**Background**

We process steel plate and pipe under contract and equip our own halls. Today a plate is cut on one machine, bevelled on a second and drilled on a third, and pipe goes elsewhere. We want one plasma cutting gantry machine that also cuts with oxy-fuel and drills. We will build 20 a year.

**Goals**

- Work area 12,000 x 3,500 mm, for steel plate up to 125 mm thick over the whole area.
- Plasma bevels up to 45 degrees in any direction.
- Drilled holes up to 25 mm in plate up to 50 mm thick.
- Pipe of 114.3 to 355.6 mm, up to 9 m long and 3 t, cut and bevelled on the same machine.
- Rapid traverse of at least 50 m/min.
- From full speed the moving gantry stops within 200 mm, even if the power fails.
- Slag leaves the machine without anyone climbing into it.
- People of up to 130 kg can walk beside the plate along one long side and at the far end.

**Constraints**

- Floor space 10.5 x 19.5 m. Nothing may stand higher than 4 m, because the crane passes above.
- Installed mass without work: at most 30 t.
- The hall's filter draws 10,000 m3/h at 1,000 Pa through a round duct of 450 mm, whose centre is 3,290 mm above the floor.
- Supply: 400 V three-phase and air at 6 bar. The 360 A plasma source stands apart.
- Indoor use, with sparks, slag and conductive dust.
- Build cost: at most EUR 300,000 each, without plasma source and filter.
- The maker is a sheet-metal and welding shop with a small machine shop. None of its milling machines takes a piece 3 m long, and its paint booth is shorter than the machine's longest weldment.

## Design

**One bridge over plate and pipe**

Plate and pipe could each have a gantry, but that means two sets of rails, drives and plasma equipment, and the cost aim won't bear it. I put the pipe in a channel to the left of the table and let one bridge span both. Rail to rail that is 6,770 mm. A cantilever would save one rail beam, but it would have to carry the drill's thrust on one side only.

The bridge is a box 400 wide and 300 high: a folded channel of 10 mm under a 20 mm top plate. Its second moment of area is about 2.6 x 10^8 mm4. A 25 mm drill at 0.25 mm/rev and 2,500 N/mm2 needs 49 N m and pushes with about 5 kN. At mid-span that lifts the bridge by FL3/48EI = 0.6 mm. I accept this for holes. The torches follow the plate's height anyway.

Two saddles share the two rails and the rack on the bridge's top. The right one carries the plasma head, the left one the drill and the oxy-fuel torch. With the drill parked at the far left, the plasma torch reaches the pipe.

**Moving and stopping 2.9 tonnes**

I estimate the moving mass at 2.9 t. Driving one side only would skew a bridge this wide, so each side has a 2 kW servo, a 10:1 gearbox and a 63.66 mm pinion on a rack. Each gives 6.7 N m x 10 x 0.9 / 0.0318 m = 1.9 kN continuously and 5.6 kN at peak. At 933 mm/s, which is 56 m/min, the motors turn at 2,800 rpm.

At peak force the gantry stops in v2/2a = 113 mm. Without power only the spring brakes are left: 2 x 12 N m x 10 / 0.0318 m = 7.5 kN, or 167 mm plus the time they take to close. So a 24 V back-up of 1,000 J keeps the drives braking when the mains fail; 20 A for 0.5 s takes 240 J of it.

The last resort is a pair of 1,300 J buffers at each end. Full speed brings 1,260 J, and drives still pushing add 2 x 5.6 kN x 0.05 m = 560 J. With a tenth more mass, and some 60% of it on one side when both saddles stand there, a buffer must take 0.6 x 1,390 + 280 = 1,110 J, too much for one of 700 J. At some 28 kN its stop, 30 mm thick, sees 140 MPa.

**Rails without a long milling machine**

Each rail beam is 15 m of 300 x 200 x 10 hollow section in five lengths, on posts about 3 m apart. The rail's seat should be milled after welding, but the shop can't do that, and sending beams out costs money on every machine. So rail and rack sit on bright drawn flats, 20 mm thick, welded to the beam. The bridge's top stays unmilled for the same reason. The price is straightness, which has to be measured as the rails are screwed down.

**A dry table in six zones**

A water table would catch the fume, but 12.6 x 3.7 x 0.6 m of water is 28 t, nearly the whole mass limit. The table is therefore dry. Spread over 46.6 m2, the filter's 2.8 m3/s would give only 0.06 m/s. I split the table into six zones, each with a damper into a central duct. At full flow one open zone would get 0.36 m/s, and the 450 duct runs at 17.5 m/s. Suction of 1,000 Pa on a 660 x 180 mm window, 160 mm below the flap's axis, pulls with 19 N m. A 40 N m air actuator holds it.

The plate lies on toothed slats of 5 mm every 100 mm, loose in three combs per grate. Under 125 mm plate the middle comb carries just under 0.8 m of width, or 7.7 N/mm. Over 1,050 mm that is 1.06 kN m, and 65 MPa in the 90 mm left under its slots. Slats, combs and their seats stay bare, because the cutting current returns through them.

A scraper chain would run in the slag. Instead, two troughs under the grates shake it out to bins at the far end. Each side weighs about 1,220 kg and stands on 16 leaves of 1,050 N/mm, so it rings between 18 and 19 Hz. Two unbalance motors drive it at 16.3 Hz. They sit beyond the table, where they can be changed. Both bins are drawn out to the left.

**Getting the torch to 45 degrees**

A linkage that pivots about the torch's tip keeps the tip still, but it has many joints. I use two equal rotary joints: an endless swivel and a tilt of +-50 degrees, each with a frameless motor and a 100:1 strain wave reducer. The tilt axis lies 245 mm above the tip, so the controller has to make up a swing of up to 188 mm. That is why the long stroke is 12,410 mm. The reducer is hollow, and the torch lead runs down its middle.

Both torches use the same lift, with a 20 x 5 ball screw. The drill's lift has a 32 x 10 screw: 9.5 N m x 2 on a lead of 10 gives over 10 kN. Its bought spindle gives 140 N m.

**Pipe**

A 400 mm three-jaw chuck turns the pipe, and five stands carry it. Their rollers move sideways to suit the diameter and have a second, higher axle hole for small pipe. If two stands carry all 3 t, each roller under 355.6 mm pipe sees 14.7 / 2 / 0.60 = 12.3 kN against its rated 20 kN. The drive gives 9.5 x 200 x 0.8 = 1,500 N m. A pipe 5 mm off centre needs 150 N m. The headstock hangs in trunnions, so its axis can be set level before the caps are tightened.

**Making, cabling, fitting**

At 20 a year nothing pays for dies. Nearly everything is S235, laser cut, folded and welded, with sawn hollow sections for the beams. Only the heads, nut blocks, chuck spindle and similar pieces are milled or turned. The long bridge, the table and the rail beams are painted where they are welded. Motors, reducers, guides, screws, spindle, chuck and dampers' actuators are bought.

A 214 x 58 energy chain outside the left beam feeds the gantry, and each saddle has its own chain behind the bridge. Gas and servo cabinets are separate, and the ignition unit hangs in the open between them.

The table is built up from its duct, and the pipe station is set beside it. The rail beams are levelled on jack screws, anchored, and given rails and racks. The carriages follow, each with its pinion pushed into mesh, then the decks, the bridge, the saddles and the heads. Cables come last. A damper's actuator is changed through a hatch with one grate lifted out.

**Check against the brief**

- Work area: met for each tool. Across, the drill reaches least, 3,625 mm from the table's left edge. The oxy-fuel torch sits 230 mm behind the plasma torch, so the length that it shares with a 45 degree bevel is 12,007 mm. A stroke of 12,400 mm would leave it 3 mm short.
- 125 mm plate: met, 65 MPa in the comb and 65 mm clear under the pressure foot with the drill raised.
- Bevel: met, 50 degrees.
- Drilling: met on torque and thrust; the drill stands 115 mm out of its holder.
- Pipe: met for diameter (the chuck grips 30 to 400 mm, the rollers take 100 to 400), length (the channel has 12.4 m) and roller load. Spark covers come off the stands in use.
- Speed: met, 56 m/min.
- Stop: 113 mm with power. Without it, 167 mm leaves the brakes 35 ms to close, and a tenth more mass only 17 ms, which few spring brakes manage; they must be stronger, and tested. A 24 V back-up keeps the drives braking on the energy that they take back, which is to be tested with the mains off.
- Slag: missed under the pipe, where nothing carries it out of the channel. A third shaken trough must run there to its own bin, clear of the place where the crane lifts the other two, and the stands' bases, which span the channel, must shed their slag into it. To be tested under the table: some 380 kg lying in one side's trough would bring it into resonance, so the control must run the motors before that much gathers. Lips on the side walls reach 20 mm over each trough's outer rim; without them a strip 34 mm wide would be open to the floor.
- Walkways: strength met in the decks, 33 MPa in a joist and some 95 MPa in the 5 mm plate under 130 kg, but not in the rail's 3 mm cover, which lies between the side steps and the deck and is held along one side only. It must be thicker, worked out for 130 kg. The decks, 920 mm up, have no guard rails yet, and the last rise from the side steps is 320 mm, across the carriage's path. Steps at both ends must be the way up, and guard rails must line every edge that the gantry does not pass over. Where it does, the side steps, and covers at the far end that lift off for the bins, must keep any fall below 500 mm. Nobody can walk past the bridge, whose underside is only 520 mm above the deck.
- Space: met, 9.24 x 17.44 x 3.54 m with floor cables; the end steps have the 2 m left in length.
- Mass: 27.6 t by estimate, 28.6 t with the third trough, which leaves 1.4 t for covers, steps, guard rails, dampers and pipe duct; to be weighed.
- Fume: the duct fits the filter's, 450 mm at 3,290 mm. Full flow is missed at the table, and the draught is to be tested; the pipe station has no suction. It needs a branch duct with damper, yet to be sized. The dampers open on the right, so fume from the left half must cross over the duct. At full flow the air passes the damper's window at 23 m/s, which through a sharp-edged opening takes 0.6 x (23 / 0.6)2 = 880 Pa. Before that it must get past the right trough's rims, through 41 mm under the duct's roof and 26 mm under the lips: 2.8 / (2.08 x 0.067) = 20 m/s, which takes another 670 Pa. The filter has only 1,000 Pa. Each zone needs a second damper, on the duct's left, which halves both speeds and brings the loss to about 390 Pa. If the test finds the draught still too weak, the lips must sit 60 mm higher, which nearly halves the speed at the rims again.
- Supply: met, 400 V and 6 bar.
- Dust: missed on the bridge, otherwise to be tested. A filter fan blows clean air into the servo cabinet. A filter mat covers the second vent, whose open slots would let dust in whenever the fan stands still. The bridge's rails and rack lie open and need covers.
- Maker's machines: met. No milled piece comes near 3 m, and the longest weldments are painted outside the booth.
- Cost: not costed; a priced parts list must show whether EUR 300,000 is kept. The single bridge, drawn flats and shared torch lift serve it.

One weak spot remains. The front light beam runs 185 mm ahead of the bridge, but the heads and the carriages' feet reach further out, so a person straight in front of one of them is not covered. Left of the drill's saddle there is no front beam at all. The beam must span the whole bridge and lead them all by the stopping distance, relay delay included. The drill's hood reaches 720 mm ahead of the bridge and the gantry may take the full 200 mm, so that makes 920 mm, plus what a person walks meanwhile (EN ISO 13855), on arms that must not strike anyone themselves. The rear beam leads the carriages' feet by only 130 mm and must move out likewise.

The model that follows has none of the changes that are still called for. The walkways, light beams, brakes, bridge covers, pipe trough, suction at table and pipe, and the cost hold up its release. May people pass the bridge by the floor?

design.py (build123d, millimetres) builds the pieces and their assembly, and ends with product, the parts list, where each made piece names the folder of its shop programs. Part 1 of 6:

FILE: design.py
"""Plate and pipe cutting gantry with a plasma bevel head, an oxy-fuel torch and a drill; work area 12000 x 3500."""
import math
from collections import defaultdict
from contextlib import contextmanager
from typing import NamedTuple

from build123d import *


# ---------------------------------------------------------------- patterns of points
def flip_x(points): return [(-a, b) for a, b in points]
def flip_y(points): return [(a, -b) for a, b in points]
def shifted(points, x, y): return [(a + x, b + y) for a, b in points]
def both_sides(half): return [*half, *flip_x(half)[::-1]]
def grid(a, b): return [(p, q) for p in a for q in b]
def square(side, x=0, y=0): return grid((x - side / 2, x + side / 2), (y - side / 2, y + side / 2))
def row(count, pitch, middle=0): return [middle + (k - (count - 1) / 2) * pitch for k in range(count)]


def ring(d, count, start=0, x=0, y=0):
    turns = [math.radians(start + 360 * k / count) for k in range(count)]
    return [(x + d / 2 * math.cos(a), y + d / 2 * math.sin(a)) for a in turns]


# ---------------------------------------------------------------- sizes: table
TABLE_W, TABLE_FRONT, MODULE, MODULES = 3700, 80, 2100, 6
TABLE_HALF, TABLE_END = TABLE_W / 2, TABLE_FRONT + MODULES * MODULE
DECK_Z, SLAT_TOP = 920, 1100  # top of walls, rail covers and walkway; tips of the slats
WALL_T, WALL_FLANGE, BAND_T, BAND_Z = 8, 100, 6, (850, 1085)
WALL_X = TABLE_HALF - BAND_T
FRONT_WALL_X, LEDGE_Y, RIB_T = (-1950, TABLE_HALF), -30, 10
RIB_X = (-1500, -630, 630, 1500)
FRONT_SCREWS = both_sides([(1640, 500), (1690, 500), (1750, 760), (1795, 760)])
FASCIA_END, FASCIA_END_Z, FASCIA_SCREWS = (90, 160), DECK_Z + 80, grid([TABLE_HALF - 50], (-55, 55))
PARTITION_T, TROUGH_GATE, LEDGE_W, SILL_T, SLAG_GAP = 10, (1740, 440), 80, 5, 100
SLAT_L, SLAT_H, SLAT_T, SLAT_PITCH, SLAT_TEETH, TOOTH_H, TOOTH_TIP = 1820, 130, 5, 100, 14, 30, 24
GRATE_X, COMB_X, COMB_T, COMB_H, GRATE_BAR_T = 920, (-700, 0, 700), 12, 120, 10
COMB_L, COMB_SEAT_Z = MODULE - 30, DECK_Z + 90  # slats and combs are notched into each other at this height
SLAT_Y = [(k - 10) * SLAT_PITCH for k in range(MODULE // SLAT_PITCH)]
DUCT_HALF, DUCT_H, DUCT_T, ROOF_HALF, ROOF_SLOPE = 250, 560, 5, 410, 0.8
DAMPER_Y, DAMPER_L, DAMPER_WINDOW, DAMPER_AXIS, DAMPER_D = -525, 700, (190, 370), (205, 440), 20
DAMPER_LUG_Y, DAMPER_LUG_T, DAMPER_SCREWS = DAMPER_L / 2 + 1, 10, [(0, -25), (0, 25)]
ACTUATOR_X, DAMPER_PIN, DAMPER_PIN_Y, DAMPER_HUB_D = (-125, 35), 6, 100, 32
ROOF_HATCH, ROOF_HATCH_AT, ROOF_HATCH_SCREWS = (340, 220), (145, -190), grid((-159, 159), (-99, 99))
DAMPER_SHAFT_Y = (-DAMPER_LUG_Y - DAMPER_LUG_T - 5, DAMPER_LUG_Y + DAMPER_LUG_T + 110)
TROUGH_X, TROUGH_Z, TROUGH_L, TROUGH_T, TROUGH_FLOOR, TROUGH_RIM = 1050, 220, 6400, 6, 450, (660, 390)
# Each side's trough, 1220 kg with its motors, stands on 16 leaning leaves of 1050 N/mm and rings at 18.4 Hz; 2 x 4 kN at 16.3 Hz throw it at 2.5 g
TROUGH_RIB, TROUGH_RIB_Y, THROW = (870, 12, 60), row(4, 1600, -500), 30
SPRING_X, SPRING_Y, LEAF_SEAT = (-350, 350), row(4, 1600, 350), (890, 250, 15)
BEARER, LEAF, LEAF_FOOT, LEAF_SCREW_X, LEAF_SCREW_Y = (160, 20), (135, 6), (70, 15), (-50, 50), 20
LEAF_TOP = TROUGH_Z - LEAF_SEAT[2]
LEAF_RUN = (LEAF_TOP - BEARER[1] - 2 * LEAF_FOOT[1]) * math.tan(math.radians(THROW))
SHAKER_AT, SHAKER_X, SHAKER_PLATE, SHAKER_CHEEK_X, SHAKER_SCREWS = (3175, 465), (-270, 270), (900, 220, 20), (-438, 438), grid((-100, 100), (-60, 60))
SHAKER_TAIL, SHAKER_NECK = (550, 10), (250, 200, 74)  # a cheek's foot: lengths from the trough's mouth, and height
BIN_HALF, BIN_L, BIN_H, BIN_Y = 620, 460, 190, 13050
BIN_GATE = (560, 220)  # under the duct's neck; both bins are drawn out to the left, where the crane reaches them
NECK_H, NECK_HALF, PLENUM_T, PLENUM_PANEL, PLENUM_GLAND, EARTH_STUD = 800, 255, 5, 3, (1700, 440), (1490, 300)
RISER_AT, RISER_D, BEND_R, DUCT_RUN_Z, DUCT_RUN_L = (1660, 14560), 450, 450, 3290, 2030  # the riser stays 540 clear of the bridge
DUCT_FLANGE, TAPPED_FLANGE_T, SEAM_PITCH, SILENCER_L = 26, 10, 130, 450

# ---------------------------------------------------------------- sizes: rail beams (u runs outward from the beam's inner face)
RAIL_LEFT, RAIL_RIGHT, TRACK_MID, TRACK_L, TRACKS = -1850, 4490, 7200, 3000, 5
COVER_W, COVER_T, COVER_SKIRT_Z, COVER_LIP_Z = 295, 3, 620, 890
BEAM_W, BEAM_H, BEAM_WALL, BEAM_Z = 300, 200, 10, 550
SEAT_U, SEAT_T = (160, 330), 20
SEAT_Z = BEAM_Z + BEAM_H + SEAT_T
POST, BASE_PLATE, BASE_T, ANCHORS, JACKS = 200, (290, 420), 20, [(0, -160), (0, 160)], [(-122, 0), (122, 0)]
APRON_Z, APRON_U = 600, 550
COVER_SCREWS = [(y, 680) for y in (-1000, 0, 1000)]
HATCH, HATCH_AT, HATCH_PITCH = (210, 900), (165, -400), (180, 860)
HATCH_SCREWS = [(HATCH_AT[0] + u, HATCH_AT[1] + y) for u in row(2, HATCH_PITCH[0]) for y in row(2, HATCH_PITCH[1])]
NUT_PLATE_W, NUT_PLATE_T = 20, 6
X_RAIL_U, X_RAIL_L, X_RACK_U, X_RACK_L = 215, 14280, 328, 14000
X_BUFFER_Y, X_STOP_U, X_STOP_Z, X_STOP = 7140, 265, 838, (90, 30, 110)
BUFFER_L, BUFFER_STROKE, BUFFER_FLANGE, BUFFER_D, X_BUFFER_D, BUFFER_SCREWS = 72, 50, (60, 10), 36, 45, square(44)
# the long energy chain, outside the left beam
CHAIN_U, CHAIN_HALF, CHAIN_SECTIONS, CHAIN_TOP, TROUGH_SHEET, CHAIN_WALL_H = 720, 115, 4, 420, 4, 130
LONG_CHAIN, LONG_CHAIN_WINDOW, LONG_CHAIN_END_L, LONG_CHAIN_SCREW_Z = (2 * (CHAIN_HALF - TROUGH_SHEET), 58), (176, 36), 30, (-10, 10)
LONG_CHAIN_LOW, LONG_CHAIN_ANCHOR_Y, LOOP_Y = TROUGH_SHEET + LONG_CHAIN[1] / 2, 8385, 11650
GLIDE_BAR, GLIDE_BAR_L = (30, 4), LONG_CHAIN_ANCHOR_Y - LONG_CHAIN_END_L / 2 - 2 - (TRACK_MID - TRACK_L / 2)  # from the fixed end to the next joint of the trough
FEED_WINDOW, FEED_WINDOW_Z, FEED_LANES, FEED_Z = (300, 36), 40, (-115, -80, 110, 80, 105, 130), 260  # the lines leave under the glide bars; lanes from their box's middle
MAST_Y, MAST_FLANGE, MAST_Z = 540, 170, (380, 1430)
MAST_LANE, MAST_CHAIN_Y = MAST_Y + 35, MAST_Y + MAST_FLANGE - LONG_CHAIN_END_L / 2
RAIL_PITCH, RACK_PITCH = 80, 125  # of the holes, as sold
X_CAM, Y_CAM, CAM_GAP, CAM_LEAD = (20, 185), (20, 80), 2, 10  # a cam trips its sensor just past the end of the travel, and holds it as far as the buffer
SENSOR_THREAD = (12, 1)  # IEC 60947-5-2
EARTH_BOSS, BEAM_STUD_AT = (50, 20), (100, 170)
RACK, RACK_HOLE, RACK_SINK, PINION_D = 24, 14, 7, 63.66  # module 2, helix 19.53 deg, 30 teeth; holes for M6, as sold
GEAR_FOOT_T, MESH_PLAY, MESH_LUG, MESH_SCREW_Z = 15, 2, (20, 30, 22), 8  # a gearbox slides this far each way in its slots

# ---------------------------------------------------------------- sizes: walkway, steps, platform
TREAD_T, LUG, LUG_PITCH = 5, (30, 10, 1.5), 55
PANEL_W, PANEL_L, PANELS, WALK_FRONT, FAR_PANELS = 780, 2230, 6, 20, 8
PANEL_X, FAR_DECK_Y = RAIL_RIGHT - 5 - PANEL_W / 2, WALK_FRONT + PANELS * PANEL_L
JOIST, TRESTLE_T, TRESTLE_Y = (50, 80, 4), 10, (-900, 900)
STAIR_X, STAIR_FRONT, STAIR_BAY, STAIR_BAYS, GOING, RISE, RISER_T = 5070, -250, 2400, 6, 330, 200, 3
PLATFORM_Z, PLATFORM_W, PLATFORM_L, STEP_Z, STEP_L, STEP_Y = 330, 1265, 1200, 520, 3040, -290

# ---------------------------------------------------------------- sizes: work lying on the table
PLATE_1, PLATE_2, FAR_PLATE, OFFCUT = (1500, 3080, 20), (1520, 3100, 40), (1250, 2600, 20), (170, 420, 20)
LADDER, LADDER_WINDOW, LADDER_PITCH, LADDER_WINDOWS = (670, 7580, 15), (410, 440), 465, 13
SIEVE, SIEVE_HOLE, SIEVE_PITCH = (480, 2600, 15), (110, 200), (150, 250)

# ---------------------------------------------------------------- sizes: end carriages and bridge (y from the bridge's middle)
BRIDGE_Y, X_TRAVEL = 7050, (-6055, 6355)  # 12000, and what the tilted torch's tip swings out at each end
SOLE_U, SOLE_HALF, SOLE_Z, SOLE_T, X_BLOCK_Y = (170, 590), 742, SEAT_Z + 55, 25, 620
SOLE_TOP, X_PINION_U, X_SENSOR_AT = SOLE_Z + SOLE_T, X_RACK_U + PINION_D / 2, (272, -690)
SOLE_BOX_T, SOLE_BOX_TOP, MOTOR_WELL, SOLE_RIB_T, SOLE_RIB_H = 10, 926, (480, 150), 12, 34
SOLE_RIB_Y = [y for middle in (-X_BLOCK_Y, X_BLOCK_Y) for y in row(2, 96, middle)]
FOOT = [(430, 620), (510, 620), (605, 700), (605, 930), (305, 930)]  # the section of the cover round the sole plate
LEG_U, LEG_JOG_Z, LEG_T, LEG_CAP_T, LEG_BOLTS = (70, 590), 960, 12, 20, grid((150, 510), (-60, 60))
LEG_DOOR_Z, LEG_SEAM_Z, LEG_CABLE_AT, GREASE_PORT = 934, 1210, (510, 1330), (400, 770)
BRIDGE_X, BRIDGE_HALF, BRIDGE_Z, BRIDGE_T, BRIDGE_TOP_T = (-2640, 5080), 200, (1440, 1740), 10, 20
BRIDGE_MID, DIAPHRAGMS, DIAPHRAGM_PITCH = sum(BRIDGE_X) / 2, 8, 820  # diaphragms
Y_RAIL_Y, Y_RAIL_L, Y_RACK_Y, Y_RACK_L, Y_BUFFER_Z = 160, 7640, 87, 7500, 1815
TRAY_X, TRAY_Y, TRAY_Z, TRAY_T, TRAY_BRACKETS = (-1700, BRIDGE_X[1]), (BRIDGE_HALF, 390), (1717, 1750, 1825), 3, (620, 1400, 2350, 2870, 4850)
TRAY_L, TRAY_FLOOR, DIVIDER_Y = (TRAY_X[1] - TRAY_X[0]) / 2, TRAY_Z[0] + TRAY_T, 294
# the plasma saddle's chain has the front lane and the drill saddle's the rear one, behind the plasma saddle; each is fed from below
CHAIN, CHAIN_WINDOW, CHAIN_END_L, CHAIN_SCREWS = (80, 76), (60, 58), 32, grid((-35, 35), (-17, 17))
CHAIN_Y, CHAIN_ANCHOR_X, LOOP_X = {"plasma y": 246, "drill y": 342}, {"plasma y": 2100, "drill y": 1200}, {"plasma y": 4550, "drill y": 1900}
CHAIN_LOW, CHAIN_HIGH, ANCHOR_T, FEED_SLOT, GLIDE, GLIDE_X = TRAY_FLOOR + CHAIN[1] / 2, 1995, 8, (250, 62), (70, 3), (-800, 900)
CABLE_WAY, CABLE_WAY_SIZE, THROUGH_LANE = (294, 1591), (158, 212), (290, 1525)  # through the brackets under the tray
IGNITION_AT, IGNITION_PLATE_T, IGNITION_PLATE_Z = (2610, 1596), 6, (1480, 1712)  # behind the tray, 750 from the gas cabinet
# light beams run 185 ahead of the bridge, from its right end to the plasma saddle and on to the drill saddle, and 160 behind the cabinets
BARRIER_Y, BARRIER_Z, BARRIER, BARRIER_SCREWS, FRONT_ARM_X, FRONT_ARM = (-385, 880), 1510, (40, 30, 50), [(-30, 0), (30, 0)], (5078, 5040, 5015), (30, 5)
BARRIER_ARM = (30, 3)
CABINET_Y, CABINET_Z, CABINET_T = (400, 720), (1717, 2230), 3
DRIVE_CABINET_X, GAS_CABINET_X, CABINET_PORT = (-1640, 20), (3490, 4430), (600, 1800)
MOUNTING_Y, DEVICE_Z, PORT_SIZE, STUD_AT = CABINET_Y[0] + 30, 2010, (206, 116), (25, 2150)
CABINET_END_T, ENTRY, ENTRY_T, ENTRY_SCREWS = 4, (220, 130), 12, grid(row(2, 190, CABINET_PORT[0]), row(2, 104, CABINET_PORT[1]))
ENTRIES = {"Supply entry": (DRIVE_CABINET_X[0], -1), "Motor entry": (DRIVE_CABINET_X[1], 1), "Hose entry": (GAS_CABINET_X[0], -1), "Blind entry": (GAS_CABINET_X[1], 1)}
VENT_INSET, FAN, FAN_SCREWS = 200, (224, 184, 50), grid((-100, 100), (-84, 84))
STOP_BUTTON_Z, PENDANT_AT, PENDANT_LEAN = 1605, (5240, -BRIDGE_HALF + 10, 1440), -25

# ---------------------------------------------------------------- sizes: saddles and lifts
SADDLE_Z, SADDLE_T, SADDLE_TOP, SADDLE_LOW, FACE_Y = BRIDGE_Z[1] + 45, 25, 2100, 1400, -250
LID_PORT = (220, 72)
CHEEK_T, CHEEK_FRONT, CHEEK_BACK, CHEEK_OVER_TRAY = 8, -430, {"plasma y": 292, "drill y": 388}, 1840
Y_PINION_Y, SADDLE_BUFFER_AT, STRIKER, MIST_AT = Y_RACK_Y - PINION_D / 2, (100, 1850), (40, 120), (100, 1960)
PLASMA_X, PLASMA_SADDLE_W, PLASMA_Y_TRAVEL = 3310, 380, (-4600, 1300)
DRILL_X, OXY_X, DRILL_SADDLE_X, DRILL_Y_TRAVEL = -2275, -1890, (-2525, -1750), (0, 5900)
DRILL_SADDLE_W, DRILL_SADDLE_MID, DRILL_DROP = DRILL_SADDLE_X[1] - DRILL_SADDLE_X[0], sum(DRILL_SADDLE_X) / 2, 230
# a lift's origin is on its column's back
LIFT_W, COLUMN_T, COLUMN_Z, COLUMN_BOLTS = 220, 20, (1620, 2480), grid((-51, 51), (1680, 2040))
Z_RAIL_X, Z_RAIL_L, Z_RAIL_MID, Z_RAIL_HOLES, Z_RISER = 78, 850, 2045, row(11, RAIL_PITCH), 30  # the blocks stay on until the nut meets its bearing unit
Z_BLOCK_Z, SLIDE_Y, SLIDE_T, SLIDE_HALF, SCREW_Y, Z_MOTOR_Y = 90, -95, 20, 140, -58, 113.4  # the motor stands where the 525 belt is taut
HEAD_PLATE_Y, HEAD_PLATE_T, NUT_SEAT_Z, UNIT_RELIEF = (-110, 190), 25, 22.5, (82, 17)
LIFT_STOP, LIFT_STOP_SLOT, LIFT_OVERRUN = (80, 62, 20), 36, 5
HEAD_PLATE_SCREWS = [(-54, -COLUMN_T / 2), (54, -COLUMN_T / 2), (-Z_RAIL_X, -COLUMN_T - Z_RISER / 2), (Z_RAIL_X, -COLUMN_T - Z_RISER / 2)]
PULLEY_Z, BELT_W, PULLEY_TEETH, BELT_PITCH = COLUMN_Z[1] + 38, 25, (24, 48), 5  # 5M GT
CAP = [(-113, 2478), (-113, 2570), (-40, 2690), (193, 2690), (193, 2478)]  # the belt cap's side view
CAP_SCREWS, HOOD_T = grid((-70, 150), [COLUMN_Z[1] + HEAD_PLATE_T / 2]), 2
TOOL_Y, SLIDE_FACE = -380, SLIDE_Y - SLIDE_T
PLASMA_SLIDE_Z, OXY_SLIDE_Z, DRILL_SLIDE_Z = 2170, 2120, 2040
PLASMA_Z_TRAVEL, OXY_Z_TRAVEL, DRILL_Z_TRAVEL = (-380, 20), (-250, 0), (-350, 0)  # tilted 50 deg, the torch gets down to a pipe of 100

# ---------------------------------------------------------------- sizes: bevel head (x, y from the swivel axis; y of shelf and hood from the column's back)
SHELF_Z, SHELF_HALF, SHELF_FRONT, SHELF_HOLE_Y, SHELF_SCREWS = (2150, 2180), 100, -560, -215, grid((-84, -28, 28, 84), [2165])
PLASMA_HOOD = [(-135, 2035), (-500, 2035), (SHELF_FRONT - HOOD_T, 2090), (SHELF_FRONT - HOOD_T, 2270), (-470, 2440), (-135, 2440)]
PLASMA_HOOD_HALF, PLASMA_HOOD_SCREWS, HOOD_SPACER_AT = 170, grid((-70, 70), [2165]), [(-170, 2165)]
# both head axes use one joint, whose origin is the seat of its reducer
JOINT_D, JOINT_FLANGE, JOINT_L, JOINT_BOLTS, JOINT_COVER_BOLTS = 120, (150, 12), 105, ring(136, 4, 45), ring(104, 4, 45)
JOINT_PLAY, LEAD_TUBE_L, OUTPUT_BORE, INPUT_D, PILOT_L = 0.16, 305, 38.2, 42, 4
REDUCER_BOLTS, OUTPUT_BOLTS, INPUT_BOLTS, OUTPUT_Z, INPUT_Z = ring(98, 6), ring(60, 6, 30), ring(35.5, 4), 22, -36
STATOR_D, STATOR_Z, ROTOR_D, LEAD_BORE, JOINT_PORT = 85, (-48, -84), 50, 28, (0, 37)
SWIVEL_SEAT_Z, SWIVEL_D, SWIVEL_BOLTS, SLIP_RING_Z, SLIP_RING_EARS = SHELF_Z[0] - JOINT_FLANGE[1], 50, ring(40, 4, 45), (2050, 2098), [(-88, 0), (88, 0)]
FORK_Z, FORK_T, FORK_HALF, FORK_NECK, TILT_Z, TILT_SEAT_Y, TILT_RANGE = 1960, 20, 80, 55, 1570, 84, (-50, 50)
FORK_Y = TILT_SEAT_Y + JOINT_FLANGE[1]
FORK_SCREWS, FORK_DOWELS = grid((-40, 0, 40), [FORK_Y + FORK_T / 2]), grid((-20, 20), [FORK_Y + FORK_T / 2])
DOWEL_D, DOWEL_L, DOWEL_IN = 5, 20, 12
LEAD_MOUTH, LEAD_BOW = FORK_Z - 4, 75  # 380 of torch lead hang free: bowed at R 113 with the torch upright, at R 90 or more at 50 deg
CLAMP_Y, CLAMP_H, CLAMP_SCREWS = 35, 34, grid((-44, 44), (-9, 9))
PLASMA_TORCH_D, PLASMA_TIP_Z, PLASMA_TORCH_TOP = 50, 1325, 1620
OXY_TORCH_D, OXY_TIP_Z, OXY_CLAMP_Z, OXY_TORCH_TOP = 32, 1360, 1530, 1660
OXY_SENSOR_Z, OXY_SENSOR_X = (1445, 1475), 66

# ---------------------------------------------------------------- sizes: drill (x, y from the spindle)
DRILL_SLIDE_W, DRILL_SHELF_Z, NOSE_Z, SPINDLE_BOLTS = 260, (1755, 1780), 1520, ring(200, 4, 45)
FOOT_RODS, FOOT_Z, FOOT_D, FOOT_WALL, FOOT_TRAVEL = [(-100, -95), (100, -95)], (1290, 1410), 194, 6, (0, 330)
CYLINDER_NOSE, ROD_THREAD, ROD_END_Z, ROD_NUT_T, FOOT_PLATE_T = (22, 1.5), (10, 1.25), (1403, 1425), 5, 10  # ISO 6432, bore 25
DRILL_HOOD_R, DRILL_HOOD_Z, SKIRT_R, CROWN_R, HOOD_FACETS = 260, (1420, 1745, 2170, 2430), 290, 225, 6
HOOD_VENT, HOOD_SCREW_Z, HOOD_SCREW_Y = (-20, 2010, 150), (1830, 2060), (215, 140)
MAGAZINE_R, MAGAZINE_Z, MAGAZINE_PAD_Z, MAGAZINE_PLACES, GUARD_X = 100, 1133, 940, 6, -2122
MAGAZINE_BOLTS, MAGAZINE_HUB_BOLTS, POCKET_PINS = ring(118, 4, 45), ring(44, 4, 45), grid((-28.5, 28.5), (-5.5, 5.5))

# ---------------------------------------------------------------- sizes: pipe station (x from the pipe's axis)
PIPE_X, PIPE_Z, PIPE_D, PIPE_END = -930, 1000, 219.1, 1230
CHANNEL_X, CHANNEL_Z, CHANNEL_FRONT, CHANNEL_L, CHANNELS = (710, 900), 500, 380, 3100, 4
STEADY_Y, STAND_Y, STAND_BASE, STAND_CHEEK_Y = 710, (3600, 4710, 5860, 7830), (1640, 660, 20), 60
ROLLER_D, ROLLER_X, HIGH_ROLLER_AT, STAND_RIB, STAND_RIB_Y = 160, 110, (70, PIPE_Z - 85), (1400, 12, 120), 200
SHOE_X, SHOE_HALF, SHOE_T, SHOE_SLOT, SHOE_SLOT_Y, STAND_HOLES = (-28, 122), 125, 15, (-8, 102), 100, row(8, 40, 180)
ROLLER_Z = PIPE_Z - math.sqrt(((PIPE_D + ROLLER_D) / 2) ** 2 - ROLLER_X ** 2)
STAND_Z, SPARK_COVER_X, SPARK_COVER = CHANNEL_Z + STAND_BASE[2], (-750, 470), (150, 310, 950)
STEADY_X, STEADY_TOP = 380, 1030
BED_X, BED_Y, BED, BED_WALL, BED_Z, BED_FEET, TIE, TIE_WALL = 225, (-900, 90), 160, 12, 120, (-820, 10), 100, 8
UPRIGHT_X, UPRIGHT_Y, TRUNNION_Y, TRUNNION_D, TRUNNION_BLOCK = (170, 280), (-850, -300), -470, 80, (200, 100)
TRUNNION_BOLTS = grid([sum(UPRIGHT_X) / 2], (TRUNNION_Y - 70, TRUNNION_Y + 70))
HOUSING_HALF, HOUSING_Y, HOUSING_Z, HOUSING_T = 160, (-570, -90), (850, 1140), 20
QUILL_Y, QUILL_D, QUILL_BORE, QUILL_BOLTS, GEARBOX_BOLTS = (-390, -65), 190, 125, ring(220, 6, 30), ring(168, 4, 20) + ring(168, 4, 70)
BRUSH_X, BRUSH_HALF, BRUSH_T, BRUSH_SCREWS = (54, 104), 32, 21, grid([86], (-22, 22))
CHUCK_D, CHUCK_Y, CHUCK_BORE, CHUCK_RECESS, CHUCK_BOLTS = 400, (-10, 100), 136, (330, 5), ring(368, 6)  # DIN 6350, size 400
BACK_PLATE_T, BACK_PLATE_PILOT, BACK_PLATE_BOLTS, NOSE_D, NOSE_PILOT, TOOLING_HOLES = 25, 4, ring(74, 8), 100, (50, 15), square(160)
PIPE_STOP_AT = (TRUNNION_Y, 780)  # on the left upright
REAR_HOOD_Y, GUARD_R, GUARD_T, GUARD_Y, GUARD_Z = -950, HOUSING_HALF - 4, 3, (-400, -260), HOUSING_Z[1] - 70
JUNCTION_BOX, JUNCTION_AT, JUNCTION_BOLTS, BOX_STAND_Z = (300, 430, 190), (-740, 665), [(0, -60), (0, 60)], 335

# ---------------------------------------------------------------- materials and finishes
STEEL, ALUMINIUM = "mild steel S235", "aluminium 6061-T6"
BLUE, NAVY, TREAD_BLUE, YELLOW = "#1c36b8 paint", "#101a68 paint", "#3450c4 paint", "#f7b40f paint"
BLACK, PALE, SLAG = "#14162a paint", "#e6e8f2 paint", "dark grey steel"

# ---------------------------------------------------------------- features that the pieces share
CUT = Mode.SUBTRACT
UP, DOWN, RIGHT, LEFT, BACK, FORE = (0, 0, 1), (0, 0, -1), (1, 0, 0), (-1, 0, 0), (0, 1, 0), (0, -1, 0)
PITCH = {3: 0.5, 4: 0.7, 5: 0.8, 6: 1, 8: 1.25, 10: 1.5, 12: 1.75, 16: 2, 20: 2.5}
CLEAR = {3: 3.4, 4: 4.5, 5: 5.5, 6: 6.6, 8: 9, 10: 11, 12: 13.5, 16: 17.5, 20: 22}
BEND_RADIUS = 1.5  # inside, times the thickness
HOLES = []  # every drilled, tapped or bored hole of the piece being built, for its programs


class Bore(NamedTuple):
    at: Vector
    along: Vector
    d: float
    depth: float
    kind: str  # drilled, tapped, blind (and tapped), fitted, reamed, dowelled (reamed and blind)
    pitch: float


def top(z): return Plane.XY.offset(z)
def under(z): return Plane((0, 0, z), RIGHT, DOWN)  # its second coordinate is -y
def front(y): return Plane((0, y, 0), RIGHT, FORE)
def rear(y): return Plane((0, y, 0), LEFT, BACK)  # its first coordinate is -x
def right(x): return Plane((x, 0, 0), BACK, RIGHT)
def left(x): return Plane((x, 0, 0), FORE, LEFT)  # its first coordinate is -y


def block(x0, x1, y0, y1, z0, z1, mode=Mode.ADD):
    with Locations(((x0 + x1) / 2, (y0 + y1) / 2, (z0 + z1) / 2)):
        Box(abs(x1 - x0), abs(y1 - y0), abs(z1 - z0), mode=mode)


def boss(plane, points, d, height, mode=Mode.ADD):
    """Cylinders that stand on the plane, or hang under it if the height is negative."""
    with Locations(*[plane.location * Pos(a, b, height / 2) for a, b in points]):
        Cylinder(d / 2, abs(height), mode=mode)


def drill(plane, points, d, depth, kind="drilled", pitch=0):
    boss(plane, points, d, -depth, CUT)
    HOLES.extend(Bore(plane.from_local_coords(p), -plane.z_dir, d, depth, kind, pitch) for p in points)


def tap(plane, points, m, depth, blind=False, pitch=None):
    """Metric threads, coarse unless a pitch is given; a blind one has its core hole three pitches deeper."""
    drill(plane, points, m, depth, "blind" if blind else "tapped", pitch or PITCH[m])
    if blind:
        boss(plane, points, round(m - PITCH[m], 1), -depth - 3 * PITCH[m], CUT)


def outline(plane, points, r=0):
    with BuildSketch(plane) as sketch:
        area = sum(a[0] * b[1] - a[1] * b[0] for a, b in zip(points, [*points[1:], points[0]]))
        Polygon(*(points if area > 0 else points[::-1]), align=None)
        if r:
            fillet(sketch.vertices(), r)
    return sketch.sketch


def folded(plane, points, t, radius=None):
    """The section of a sheet of thickness t, folded along the points; the metal lies to their left."""
    line, r = [Vector(p) for p in points], radius or BEND_RADIUS * t
    ways = [(b - a).normalized() for a, b in zip(line, line[1:])]
    sides = [Vector(-w.Y, w.X) for w in ways]
    other = [p + (m + n) * (t / (1 + m.dot(n))) for p, m, n in zip(line, [sides[0], *sides], [*sides, sides[-1]])]
    with BuildSketch(plane) as sketch:
        Polygon(*[(p.X, p.Y) for p in line + other[::-1]], align=None)
        for k in range(1, len(line) - 1):
            outer, inner = (line[k], other[k]) if ways[k - 1].cross(ways[k]).Z > 0 else (other[k], line[k])
            fillet(sketch.vertices().sort_by_distance(outer)[0], r + t)
            fillet(sketch.vertices().sort_by_distance(inner)[0], r)
    return sketch.sketch


def hollow_section(plane, w, h, wall):
    """A rectangular hollow section to EN 10219."""
    with BuildSketch(plane) as sketch:
        RectangleRounded(w, h, 2 * wall)
        RectangleRounded(w - 2 * wall, h - 2 * wall, wall, mode=CUT)
    return sketch.sketch


def spin(profile):
    """A round body about z from its half section (radius, z)."""
    revolve(outline(Plane.XZ, profile), Axis.Z)


def tread_plate(w, l):
    """Tread plate as sold, EN 10363 pattern T, its top at z = 0."""
    with BuildPart() as plate:
        block(-w / 2, w / 2, -l / 2, l / 2, -TREAD_T, 0)
        lug = Face(Wire.make_polygon([(-LUG[0] / 2, 0), (0, -LUG[1] / 2), (LUG[0] / 2, 0), (0, LUG[1] / 2)]))
        xs, ys = (row(int(size // LUG_PITCH), LUG_PITCH) for size in (w, l))
        lugs = [Solid.extrude(Location((x, y), 45 + 90 * ((i + j) % 2)) * lug, (0, 0, LUG[2])) for i, x in enumerate(xs) for j, y in enumerate(ys)]
        add(lugs)
    return plate.part


# ---------------------------------------------------------------- table (origin on its centre line)
DUCT_BOLTS = ring(RISER_D + DUCT_FLANGE, 4, 45)


def make_side_wall():
    with BuildPart() as p:
        extrude(folded(front(0), [(WALL_X - WALL_FLANGE, 0), (WALL_X, 0), (WALL_X, DECK_Z), (WALL_X - WALL_FLANGE, DECK_Z)], WALL_T), MODULE / 2, both=True)
    return p.part


def roof_z(x):
    """The height of the underside of the duct's roof."""
    return DUCT_H + (DUCT_HALF - x) * ROOF_SLOPE


ROOF_SKIN = DUCT_T * math.hypot(1, ROOF_SLOPE)  # the roof's thickness, measured upright
LEDGE_HALF = WALL_X - WALL_FLANGE - 1


def cross_wall(tongue, head, tapped=()):
    """Stands on the floor at its ends and on the duct in its middle; the troughs pass through its gates."""
    x, gate_x, gate_z = WALL_X - WALL_T, *TROUGH_GATE
    half = [((roof_z(0) + ROOF_SKIN - gate_z) / ROOF_SLOPE, gate_z), *tongue, (gate_x - 10, gate_z), (gate_x - 10, 0), (LEDGE_HALF, 0), (LEDGE_HALF, WALL_T), (x - 20, WALL_T), (x, WALL_T + 20),
            (x, DECK_Z - WALL_T - 20), (x - 20, DECK_Z - WALL_T), *head]
    with BuildPart() as p:
        extrude(outline(front(0), [(0, roof_z(0) + ROOF_SKIN), *both_sides(half)]), PARTITION_T / 2, both=True)
        if tapped:
            tap(front(-PARTITION_T / 2), tapped, 10, PARTITION_T)
    return p.part


def make_partition():
    """Carries the middle of a pair of grates."""
    return cross_wall([], [(LEDGE_HALF, DECK_Z - WALL_T), (LEDGE_HALF, DECK_Z)])


def zone_wall(tapped=()):
    """Parts two suction zones: its tongues reach into the troughs, and leave a gap for the slag."""
    wide, narrow = TROUGH_RIM[0] - 30, TROUGH_FLOOR + 85
    tongue = both_sides([(-wide, TROUGH_GATE[1]), (-wide, TROUGH_RIM[1] + 8), (-narrow, TROUGH_Z + SLAG_GAP)])
    return cross_wall([(TROUGH_X + x, z) for x, z in tongue], [], tapped)


def make_zone_wall():
    return zone_wall()


def make_front_zone_wall():
    return zone_wall(FRONT_SCREWS)


def make_zone_sill():
    """Closes the zone under a trough."""
    z, inner, outer = TROUGH_Z - 20, TROUGH_X - TROUGH_RIM[0] - 25, TROUGH_X + TROUGH_RIM[0] - 40
    with BuildPart() as p:
        extrude(outline(front(0), [(DUCT_HALF, 0), (outer, 0), (outer, z + 130), (TROUGH_X + TROUGH_FLOOR + 10, z), (TROUGH_X - TROUGH_FLOOR - 10, z), (inner, TROUGH_RIM[1] - 10),
                                   (inner, roof_z(inner) - 10), (DUCT_HALF, DUCT_H - 10)]), SILL_T / 2, both=True)
    return p.part


def make_grate_ledge():
    """On a zone wall, under the ends of the grates; bare, like the partitions, since the cutting current returns through these seats."""
    with BuildPart() as p:
        block(-LEDGE_HALF, LEDGE_HALF, -LEDGE_W / 2, LEDGE_W / 2, DECK_Z - WALL_T, DECK_Z)
    return p.part


def make_front_wall():
    with BuildPart() as p:
        extrude(folded(right(FRONT_WALL_X[0]), [(TABLE_FRONT, 0), (TABLE_FRONT, DECK_Z), (LEDGE_Y, DECK_Z)], WALL_T), FRONT_WALL_X[1] - FRONT_WALL_X[0])
        drill(front(TABLE_FRONT - WALL_T), FRONT_SCREWS, CLEAR[10], WALL_T)
    return p.part


def make_wall_rib():
    y, z = TABLE_FRONT - WALL_T, DECK_Z - WALL_T
    with BuildPart() as p:
        extrude(outline(right(0), [(LEDGE_Y + 5, STEP_Z + LUG[2]), (y, STEP_Z + LUG[2]), (y, z - 20), (y - 20, z), (LEDGE_Y + 5, z)]), RIB_T / 2, both=True)
    return p.part


def make_fascia():
    with BuildPart() as p:
        extrude(folded(right(0), [(TABLE_FRONT, SLAT_TOP - 5), (0, SLAT_TOP - 5), (0, DECK_Z)], BAND_T), TABLE_HALF, both=True)
        drill(front(0), both_sides(shifted(FASCIA_SCREWS, 0, FASCIA_END_Z)), CLEAR[8], BAND_T)
    return p.part


def make_fascia_end():
    """Closes the corner between fascia and side band; origin at half its height."""
    leg, h = FASCIA_END
    with BuildPart() as p:
        extrude(folded(top(0), [(TABLE_HALF - leg, BAND_T), (TABLE_HALF, BAND_T), (TABLE_HALF, TABLE_FRONT - 1)], BAND_T), h / 2, both=True)
        tap(front(BAND_T), FASCIA_SCREWS, 8, BAND_T)
    return p.part


def make_side_band():
    with BuildPart() as p:
        block(WALL_X, TABLE_HALF, -MODULE / 2, MODULE / 2, *BAND_Z)
    return p.part


def make_end_band():
    with BuildPart() as p:
        block(-TABLE_HALF, TABLE_HALF, 0, BAND_T, *BAND_Z)
    return p.part


def make_comb():
    with BuildPart() as p:
        with BuildSketch(right(0)):
            with Locations((0, DECK_Z + COMB_H / 2)):
                Rectangle(COMB_L, COMB_H)
            with Locations(*grid(SLAT_Y, [COMB_SEAT_Z])):
                Rectangle(SLAT_T + 1, COMB_H, align=(Align.CENTER, Align.MIN), mode=CUT)
        extrude(amount=COMB_T / 2, both=True)
    return p.part


def make_grate_bar():
    with BuildPart() as p:
        block(-SLAT_L / 2, SLAT_L / 2, -GRATE_BAR_T / 2, GRATE_BAR_T / 2, DECK_Z, DECK_Z + COMB_H)
    return p.part


def make_slat():
    pitch, root = SLAT_L / SLAT_TEETH, SLAT_TOP - TOOTH_H
    teeth = [corner for x in row(SLAT_TEETH, pitch) for corner in ((x - TOOTH_TIP / 2, SLAT_TOP), (x + TOOTH_TIP / 2, SLAT_TOP), (x + pitch / 2, root))]
    with BuildPart() as p:
        extrude(outline(front(0), [(-SLAT_L / 2, SLAT_TOP - SLAT_H), (-SLAT_L / 2, root), *teeth, (SLAT_L / 2, SLAT_TOP - SLAT_H)]), SLAT_T / 2, both=True)
        with BuildSketch(front(0)), Locations(*grid(COMB_X, [COMB_SEAT_Z])):
            Rectangle(COMB_T + 2, SLAT_H, align=(Align.CENTER, Align.MAX))
        extrude(amount=SLAT_T, both=True, mode=CUT)
    return p.part


def make_duct_channel():
    with BuildPart() as p:
        extrude(folded(front(0), [(-DUCT_HALF, DUCT_H), (-DUCT_HALF, 0), (DUCT_HALF, 0)], DUCT_T), MODULE / 2, both=True)
    return p.part


def make_duct_wall():
    with BuildPart() as p:
        block(DUCT_HALF - DUCT_T, DUCT_HALF, -MODULE / 2, MODULE / 2, DUCT_T, DUCT_H)
        block(DUCT_HALF - DUCT_T, DUCT_HALF, DAMPER_Y - DAMPER_L / 2 + 20, DAMPER_Y + DAMPER_L / 2 - 20, *DAMPER_WINDOW, CUT)
    return p.part


ROOF_FACE = Plane((*ROOF_HATCH_AT, roof_z(ROOF_HATCH_AT[0]) + ROOF_SKIN), BACK, (ROOF_SLOPE, 0, 1))


def make_duct_roof():
    """Closes the duct and sheds the slag into the troughs."""
    with BuildPart() as p:
        extrude(folded(front(0), [(-ROOF_HALF, roof_z(ROOF_HALF)), (0, roof_z(0)), (ROOF_HALF, roof_z(ROOF_HALF))], DUCT_T), MODULE / 2, both=True)
        with BuildSketch(ROOF_FACE):
            RectangleRounded(ROOF_HATCH[0] - 40, ROOF_HATCH[1] - 40, 20)
        extrude(amount=-DUCT_T, mode=CUT)
        tap(ROOF_FACE, ROOF_HATCH_SCREWS, 5, DUCT_T)
    return p.part


def make_roof_hatch():
    """The damper's actuator is changed through it, with the grate lifted out."""
    with BuildPart() as p:
        with BuildSketch():
            RectangleRounded(*ROOF_HATCH, 8)
        extrude(amount=COVER_T)
        drill(top(COVER_T), ROOF_HATCH_SCREWS, CLEAR[5], COVER_T)
    return p.part


def make_damper_lug():
    """Origin on the damper's axis, as for flap and shaft."""
    with BuildPart() as p:
        block(-40, DUCT_HALF - DUCT_T - DAMPER_AXIS[0], -DAMPER_LUG_T / 2, DAMPER_LUG_T / 2, -45, 45)
        drill(front(-DAMPER_LUG_T / 2), [(0, 0)], DAMPER_D + 0.5, DAMPER_LUG_T)
        drill(front(-DAMPER_LUG_T / 2), DAMPER_SCREWS, CLEAR[6], DAMPER_LUG_T)
    return p.part


def make_damper_shaft():
    with BuildPart() as p:
        boss(rear(DAMPER_SHAFT_Y[0]), [(0, 0)], DAMPER_D, DAMPER_SHAFT_Y[1] - DAMPER_SHAFT_Y[0])
        drill(top(DAMPER_D / 2), [(0, DAMPER_LUG_Y + DAMPER_LUG_T + DAMPER_PIN_Y)], DAMPER_PIN, DAMPER_D)
    return p.part


def make_damper_flap():
    wall, low = DUCT_HALF - DUCT_T - DAMPER_AXIS[0], DAMPER_WINDOW[0] - DAMPER_AXIS[1] - 20
    with BuildPart() as p:
        extrude(folded(front(0), [(wall, low), (wall, -45), (DAMPER_D / 2 + 3, -25), (DAMPER_D / 2 + 3, 5)], 3), DAMPER_L / 2 - 12, both=True)
    return p.part


def make_damper_actuator():
    with BuildPart() as p:
        block(*ACTUATOR_X, 0, 90, -35, 35)
        chamfer(p.edges().filter_by(Axis.X), 6)
        boss(rear(0), [(0, 0)], DAMPER_HUB_D + 0.2, 90, CUT)
        tap(front(0), DAMPER_SCREWS, 6, 12)
    return p.part


def make_damper_actuator_hub():
    with BuildPart() as p:
        boss(rear(1), [(0, 0)], DAMPER_HUB_D, 109)
        boss(rear(1), [(0, 0)], DAMPER_D + 0.05, 109, CUT)
        drill(top(DAMPER_HUB_D / 2), [(0, DAMPER_PIN_Y)], DAMPER_PIN + 0.08, DAMPER_HUB_D)
    return p.part


def make_damper_pin():
    """A spring pin, drawn as fitted; it is 0.4 larger when free."""
    return sleeve(DAMPER_PIN + 0.06, DAMPER_PIN - 2.4, -DAMPER_HUB_D / 2, DAMPER_HUB_D / 2)


def make_trough_bearer():
    """Anchored to the floor; origin under the trough's middle, between the lower screws of two leaves."""
    w, t = BEARER
    with BuildPart() as p:
        block(DUCT_HALF - TROUGH_X, TROUGH_FLOOR + 80, -w / 2, w / 2, 0, t)
        tap(top(t), [(x + dx, 0) for x in SPRING_X for dx in LEAF_SCREW_X], 12, t)
        drill(top(t), grid((-TROUGH_FLOOR - 40, 0, TROUGH_FLOOR + 40), [0]), CLEAR[20], t)
    return p.part


LEAF_TOP_SCREWS, LEAF_FOOT_SCREWS = grid(LEAF_SCREW_X, [-LEAF_SCREW_Y]), grid(LEAF_SCREW_X, [LEAF_RUN + LEAF_SCREW_Y])
TROUGH_SCREWS = [at for x, y in grid(SPRING_X, SPRING_Y) for at in shifted(LEAF_TOP_SCREWS, x, y)]
SHAKER_FACE = Plane((0, *SHAKER_AT), RIGHT, (0, math.cos(math.radians(THROW)), math.sin(math.radians(THROW))))


def make_leaf_spring():
    """A steel leaf between two clamp feet; it leans back, so that the trough is thrown up and toward the bins."""
    (w, t), (foot, foot_t) = LEAF, LEAF_FOOT
    low, high, half = BEARER[1] + foot_t, LEAF_TOP - foot_t, t / 2 / math.cos(math.radians(THROW))
    with BuildPart() as p:
        extrude(outline(right(0), [(-half, high), (half, high), (LEAF_RUN + half, low), (LEAF_RUN - half, low)]), w / 2, both=True)
        block(-w / 2, w / 2, -foot / 2, foot / 2, high, LEAF_TOP)
        block(-w / 2, w / 2, LEAF_RUN - foot / 2, LEAF_RUN + foot / 2, BEARER[1], low)
        tap(top(LEAF_TOP), LEAF_TOP_SCREWS, 12, foot_t)
        drill(top(low), LEAF_FOOT_SCREWS, CLEAR[12], foot_t)
    return p.part


def make_trough():
    with BuildPart() as p:
        extrude(folded(front(0), both_sides([(-TROUGH_RIM[0], TROUGH_RIM[1]), (-TROUGH_FLOOR, TROUGH_Z)]), TROUGH_T), TROUGH_L / 2, both=True)
        drill(top(TROUGH_Z + TROUGH_T), TROUGH_SCREWS, CLEAR[12], TROUGH_T)
    return p.part


def make_trough_lip():
    """On the side wall between two cross walls; it sheds into the trough what falls beside its rim."""
    wall, tip, low = WALL_X - WALL_T, TROUGH_X + TROUGH_RIM[0] - 20, TROUGH_RIM[1] + 25
    high = low + wall - tip
    with BuildPart() as p:
        extrude(folded(front(0), [(tip, low), (wall, high), (wall, high + 30)], 3), MODULE / 4 - 12, both=True)
    return p.part


def make_trough_rib():
    """Keeps the trough's floor from drumming."""
    length, t, h = TROUGH_RIB
    with BuildPart() as p:
        extrude(outline(front(0), both_sides([(length / 4, TROUGH_Z - h), (length / 2, TROUGH_Z - h / 3), (length / 2, TROUGH_Z)])), t / 2, both=True)
    return p.part


def make_leaf_seat():
    """Under the trough from fold to fold; it takes the bending of a pair of leaves off the thin floor."""
    w, length, t = LEAF_SEAT
    with BuildPart() as p:
        block(-w / 2, w / 2, -length / 2, length / 2, LEAF_TOP, TROUGH_Z)
        drill(top(TROUGH_Z), [at for x in SPRING_X for at in shifted(LEAF_TOP_SCREWS, x, 0)], CLEAR[12], t)
    return p.part


def make_shaker_cheek():
    """Stands on a fold at the trough's mouth; its foot runs under the last zone wall, and tapers out over the last leaf seat."""
    _, h, t = SHAKER_PLATE
    seat_edge = [tuple(SHAKER_FACE.from_local_coords((0, y, -t)))[1:] for y in (h / 2, -h / 2)]
    (tail, tip), (far, near, neck), mouth, z = SHAKER_TAIL, SHAKER_NECK, TROUGH_L / 2, TROUGH_Z + TROUGH_T
    with BuildPart() as p:
        extrude(outline(right(0), [(mouth - tail, z), (mouth - 5, z), *seat_edge, (mouth - near, z + neck), (mouth - far, z + neck), (mouth - tail, z + tip)]), 6, both=True)
    return p.part


def make_shaker_plate():
    """Carries two motors that turn against each other; their joint force points at the last pair of leaves."""
    w, h, t = SHAKER_PLATE
    with BuildPart() as p:
        block(-w / 2, w / 2, -h / 2, h / 2, -t, 0)
        tap(top(0), [at for x in SHAKER_X for at in shifted(SHAKER_SCREWS, x, 0)], 12, t)
    return p.part


SHAKER_FOOT_T, SHAKER_AXIS, SHAKER_TOP = 20, 110, 235


def make_unbalance_motor():
    with BuildPart() as p:
        block(-120, 120, -85, 85, 0, SHAKER_FOOT_T)
        block(-60, 60, -85, 85, SHAKER_FOOT_T, 60)
        boss(front(90), [(0, SHAKER_AXIS)], 170, 180)
        boss(front(190), [(0, SHAKER_AXIS)], 150, 380)
        block(-40, 40, -40, 40, SHAKER_AXIS, SHAKER_TOP)  # terminal box
        drill(top(SHAKER_FOOT_T), SHAKER_SCREWS, CLEAR[12], SHAKER_FOOT_T)
    return p.part


def make_bin_pan():
    with BuildPart() as p:
        extrude(folded(right(0), both_sides([(-BIN_L / 2, BIN_H), (-BIN_L / 2 + 40, 0)]), 4), BIN_HALF, both=True)
    return p.part


def make_bin_end():
    with BuildPart() as p:
        block(BIN_HALF, BIN_HALF + 4, -BIN_L / 2 - 5, BIN_L / 2 + 5, 0, BIN_H + 10)
        block(BIN_HALF, BIN_HALF + 4, -60, 60, BIN_H - 45, BIN_H - 15, CUT)
    return p.part


def make_duct_neck():
    """One half; it leads the air from the table's duct into the plenum."""
    with BuildPart() as p:
        extrude(folded(front(0), [(NECK_HALF, 0), (NECK_HALF, NECK_H), (0, NECK_H)], PLENUM_T), (FAR_DECK_Y - TABLE_END) / 2, both=True)
        block(NECK_HALF - PLENUM_T, NECK_HALF, -BIN_GATE[0] / 2, BIN_GATE[0] / 2, 0, BIN_GATE[1], CUT)
    return p.part


PLENUM_X = PANEL_X - PLENUM_PANEL * PANEL_W
PLENUM_SECTION = [(PLENUM_X + x, z) for x, z in both_sides([(PANEL_W / 2 - 1, 0), (PANEL_W / 2 - 1, DECK_Z)])]


def make_plenum():
    """Takes the place of one panel of the far deck, and carries the riser; in the product's coordinates, as are its ends."""
    with BuildPart() as p:
        extrude(folded(front(FAR_DECK_Y + PLENUM_T), PLENUM_SECTION, PLENUM_T), 2 * PLENUM_T - PANEL_L)
        drill(top(DECK_Z), [RISER_AT], RISER_D - 20, PLENUM_T)
        drill(top(DECK_Z), [(RISER_AT[0] + x, RISER_AT[1] + y) for x, y in DUCT_BOLTS], CLEAR[8], PLENUM_T)
    return p.part


def make_riser_ring():
    """Under the plenum's top, which it stiffens; it takes the riser's screws."""
    with BuildPart() as p:
        boss(top(-PLENUM_T), [(0, 0)], RISER_D + 90, -2 * PLENUM_T)
        drill(top(-PLENUM_T), [(0, 0)], RISER_D - 20, 2 * PLENUM_T)
        tap(top(-PLENUM_T), DUCT_BOLTS, 8, 2 * PLENUM_T)
    return p.part


def make_earth_boss():
    """Takes the lug of the cutting current's return on its bare face."""
    side, t = EARTH_BOSS
    with BuildPart() as p:
        block(-side / 2, side / 2, -side / 2, side / 2, 0, t)
        tap(top(t), [(0, 0)], 12, t)
    return p.part


def make_earth_stud():
    with BuildPart() as p:
        spin([(0, 0), (16, 0), (16, 2), (4, 2), (4, 3), (6, 3), (6, 9), (3, 9), (3, 12), (0, 12)])
    return p.part


def make_plenum_floor():
    half = PANEL_W / 2 - 1 - PLENUM_T
    with BuildPart() as p:
        block(PLENUM_X - half, PLENUM_X + half, FAR_DECK_Y + PLENUM_T, FAR_DECK_Y + PANEL_L - PLENUM_T, 0, PLENUM_T)
    return p.part


def make_neck_floor():
    """Closes the foot of the table's duct, and carries the air over the bins' gate."""
    z = BIN_GATE[1] + PLENUM_T
    with BuildPart() as p:
        extrude(folded(right(0), [(FAR_DECK_Y, z), (TABLE_END, z), (TABLE_END, 0)], PLENUM_T), NECK_HALF - PLENUM_T, both=True)
    return p.part


def make_plenum_front():
    with BuildPart() as p:
        extrude(outline(front(FAR_DECK_Y + PLENUM_T), PLENUM_SECTION), PLENUM_T)
        block(TABLE_HALF - NECK_HALF + 15, TABLE_HALF + NECK_HALF - 15, FAR_DECK_Y, FAR_DECK_Y + PLENUM_T, BIN_GATE[1] + 15, NECK_H - 15, CUT)
    return p.part


def make_plenum_end():
    with BuildPart() as p:
        extrude(outline(front(FAR_DECK_Y + PANEL_L), PLENUM_SECTION), PLENUM_T)
        drill(rear(FAR_DECK_Y + PANEL_L), flip_x([PLENUM_GLAND]), 50, PLENUM_T)  # the dampers' air and leads
    return p.part


def spiral_duct(length, flange):
    """Spiral-seam duct along z, with a flange at z = 0 and at its far end; the seam is drawn as rings."""
    r = RISER_D / 2
    seams = [corner for z in range(SEAM_PITCH, int(length) - 100, SEAM_PITCH) for corner in ((r, z - 5), (r + 3, z), (r, z + 5))]
    with BuildPart() as p:
        spin([(r - 1.5, 0), (r, 0), *seams, (r, length), (r - 1.5, length)])
        for z in (0, length - 5):
            spin([(r - 1, z), (r + flange, z), (r + flange, z + 5), (r - 1, z + 5)])
        drill(top(5), DUCT_BOLTS, CLEAR[8], 5)
        drill(top(length), DUCT_BOLTS, CLEAR[8], 5)
    return p.part


def make_duct_riser():
    return spiral_duct(DUCT_RUN_Z - BEND_R - DECK_Z, DUCT_FLANGE)

def make_duct_run():
    return spiral_duct(DUCT_RUN_L, DUCT_FLANGE)


def make_duct_bend():
    """A 90 degree bend of four segments; it starts up from the origin and leaves along +x."""
    r, turns = RISER_D / 2, [0, 15, 45, 75, 90]
    with BuildPart() as p:
        for radius, mode in ((r, Mode.ADD), (r - 1.5, CUT)):
            for a in turns:
                wide = 1 if a in (0, 90) else 1 / math.cos(math.radians(15))
                with BuildSketch(Plane(Pos(BEND_R, 0, 0) * Rot(0, a, 0) * Pos(-BEND_R * wide, 0, 0))):
                    Ellipse(radius * wide + 0.001, radius)
            loft(ruled=True, mode=mode)
        for mouth in (under(0), Plane((BEND_R, 0, BEND_R), BACK, RIGHT)):
            with BuildSketch(mouth):
                Circle(r + DUCT_FLANGE)
                Circle(r - 1, mode=CUT)
            extrude(amount=-TAPPED_FLANGE_T)
            tap(mouth, DUCT_BOLTS, 8, TAPPED_FLANGE_T)
    return p.part


def make_silencer_shell():
    """Half of the box at the duct's end, where the filter is connected; its axis is x."""
    half = RISER_D / 2 + DUCT_FLANGE
    with BuildPart() as p:
        extrude(folded(right(TAPPED_FLANGE_T), [(half, 3 - half), (half, half), (-half, half)], 3), SILENCER_L - TAPPED_FLANGE_T)
    return p.part


def make_silencer_flange():
    half = RISER_D / 2 + DUCT_FLANGE
    with BuildPart() as p:
        block(0, TAPPED_FLANGE_T, -half, half, -half, half)
        boss(right(0), [(0, 0)], RISER_D - 4, TAPPED_FLANGE_T, CUT)
        tap(left(0), DUCT_BOLTS, 8, TAPPED_FLANGE_T)
    return p.part


# ---------------------------------------------------------------- rail beams (x is u; origin at the middle of a section)
BEAM_U = COVER_T + BEAM_W / 2
X_RAIL_HOLES, X_RACK_HOLES = row(X_RAIL_L // RAIL_PITCH + 1, RAIL_PITCH), row(X_RACK_L // RACK_PITCH, RACK_PITCH)


def make_base_plate():
    with BuildPart() as p:
        with BuildSketch():
            RectangleRounded(*BASE_PLATE, 20)
        extrude(amount=BASE_T)
        drill(top(BASE_T), ANCHORS, CLEAR[20], BASE_T)
        tap(top(BASE_T), JACKS, 16, BASE_T)  # the jack screws level the beam before it is grouted
    return p.part


def make_beam_post():
    with BuildPart() as p:
        extrude(hollow_section(top(BASE_T), POST, POST, BEAM_WALL), BEAM_Z - BASE_T)
    return p.part


def make_rail_beam():
    with BuildPart() as p:
        extrude(hollow_section(Plane((BEAM_U, 0, BEAM_Z + BEAM_H / 2), RIGHT, FORE), BEAM_W, BEAM_H, BEAM_WALL), TRACK_L / 2, both=True)
        tap(left(COVER_T), COVER_SCREWS, 8, BEAM_WALL)
    return p.part


def make_rail_seat(holes=TRACK_L // RAIL_PITCH):
    with BuildPart() as p:
        block(*SEAT_U, -TRACK_L / 2, TRACK_L / 2, SEAT_Z - SEAT_T, SEAT_Z)
        tap(top(SEAT_Z), grid([X_RAIL_U], row(holes, RAIL_PITCH)), 8, SEAT_T)
        tap(top(SEAT_Z), grid([X_RACK_U - RACK_HOLE], row(TRACK_L // RACK_PITCH, RACK_PITCH)), 6, SEAT_T)
    return p.part


def make_odd_rail_seat():
    """On every second section the rail's holes fall half a pitch further on."""
    return make_rail_seat(TRACK_L // RAIL_PITCH + 1)


def home_cam(w, length, height):
    with BuildPart() as p:
        block(-w / 2, w / 2, -length / 2, length / 2, 0, height - SENSOR_L - CAM_GAP)
    return p.part


def make_x_cam():
    return home_cam(*X_CAM, SOLE_TOP - SEAT_Z)


def make_y_cam():
    return home_cam(*Y_CAM, SADDLE_Z + SADDLE_T - BRIDGE_Z[1])


def make_rail_apron():
    u = COVER_T + BEAM_W
    with BuildPart() as p:
        extrude(folded(front(0), [(u, APRON_Z + 60), (u, APRON_Z - 4), (APRON_U - 4, APRON_Z - 4), (APRON_U - 4, APRON_Z - 60)], 4), TRACK_L / 2, both=True)
    return p.part


def make_beam_end():
    with BuildPart() as p:
        extrude(outline(front(0), [(0, BEAM_Z - 10), (SEAT_U[1] + 10, BEAM_Z - 10), (SEAT_U[1] + 10, APRON_Z + 20), (COVER_W + 15, APRON_Z + 50), (COVER_W + 15, DECK_Z), (0, DECK_Z)]), 4, both=True)
    return p.part


def make_rail_cover(hatch=False):
    with BuildPart() as p:
        extrude(folded(front(0), [(COVER_W, COVER_LIP_Z), (COVER_W, DECK_Z), (0, DECK_Z), (0, COVER_SKIRT_Z)], COVER_T), TRACK_L / 2 - 1, both=True)
        drill(left(0), COVER_SCREWS, CLEAR[8], COVER_T)
        if hatch:
            with Locations((*HATCH_AT, DECK_Z)):
                Box(HATCH[0] - 60, HATCH[1] - 80, 2 * COVER_T, mode=CUT)
            drill(top(DECK_Z), HATCH_SCREWS, CLEAR[5], COVER_T)
    return p.part


def make_hatch_cover():
    return make_rail_cover(hatch=True)


def make_hatch():
    with BuildPart() as p:
        with BuildSketch(top(DECK_Z)), Locations(HATCH_AT):
            RectangleRounded(*HATCH, 5)
        extrude(amount=COVER_T)
        drill(top(DECK_Z + COVER_T), HATCH_SCREWS, CLEAR[5], COVER_T)
    return p.part


def nut_plate(length, holes):
    """Projection welded behind sheet that is too thin for a thread."""
    with BuildPart() as p:
        block(-length / 2, length / 2, -NUT_PLATE_W / 2, NUT_PLATE_W / 2, 0, NUT_PLATE_T)
        tap(top(NUT_PLATE_T), holes, 5, NUT_PLATE_T)
    return p.part


def make_hatch_nut_strip():
    return nut_plate(HATCH[0], [(u, 0) for u in row(2, HATCH_PITCH[0])])


def make_door_nut_plate():
    return nut_plate(2 * NUT_PLATE_W, [(0, 0)])
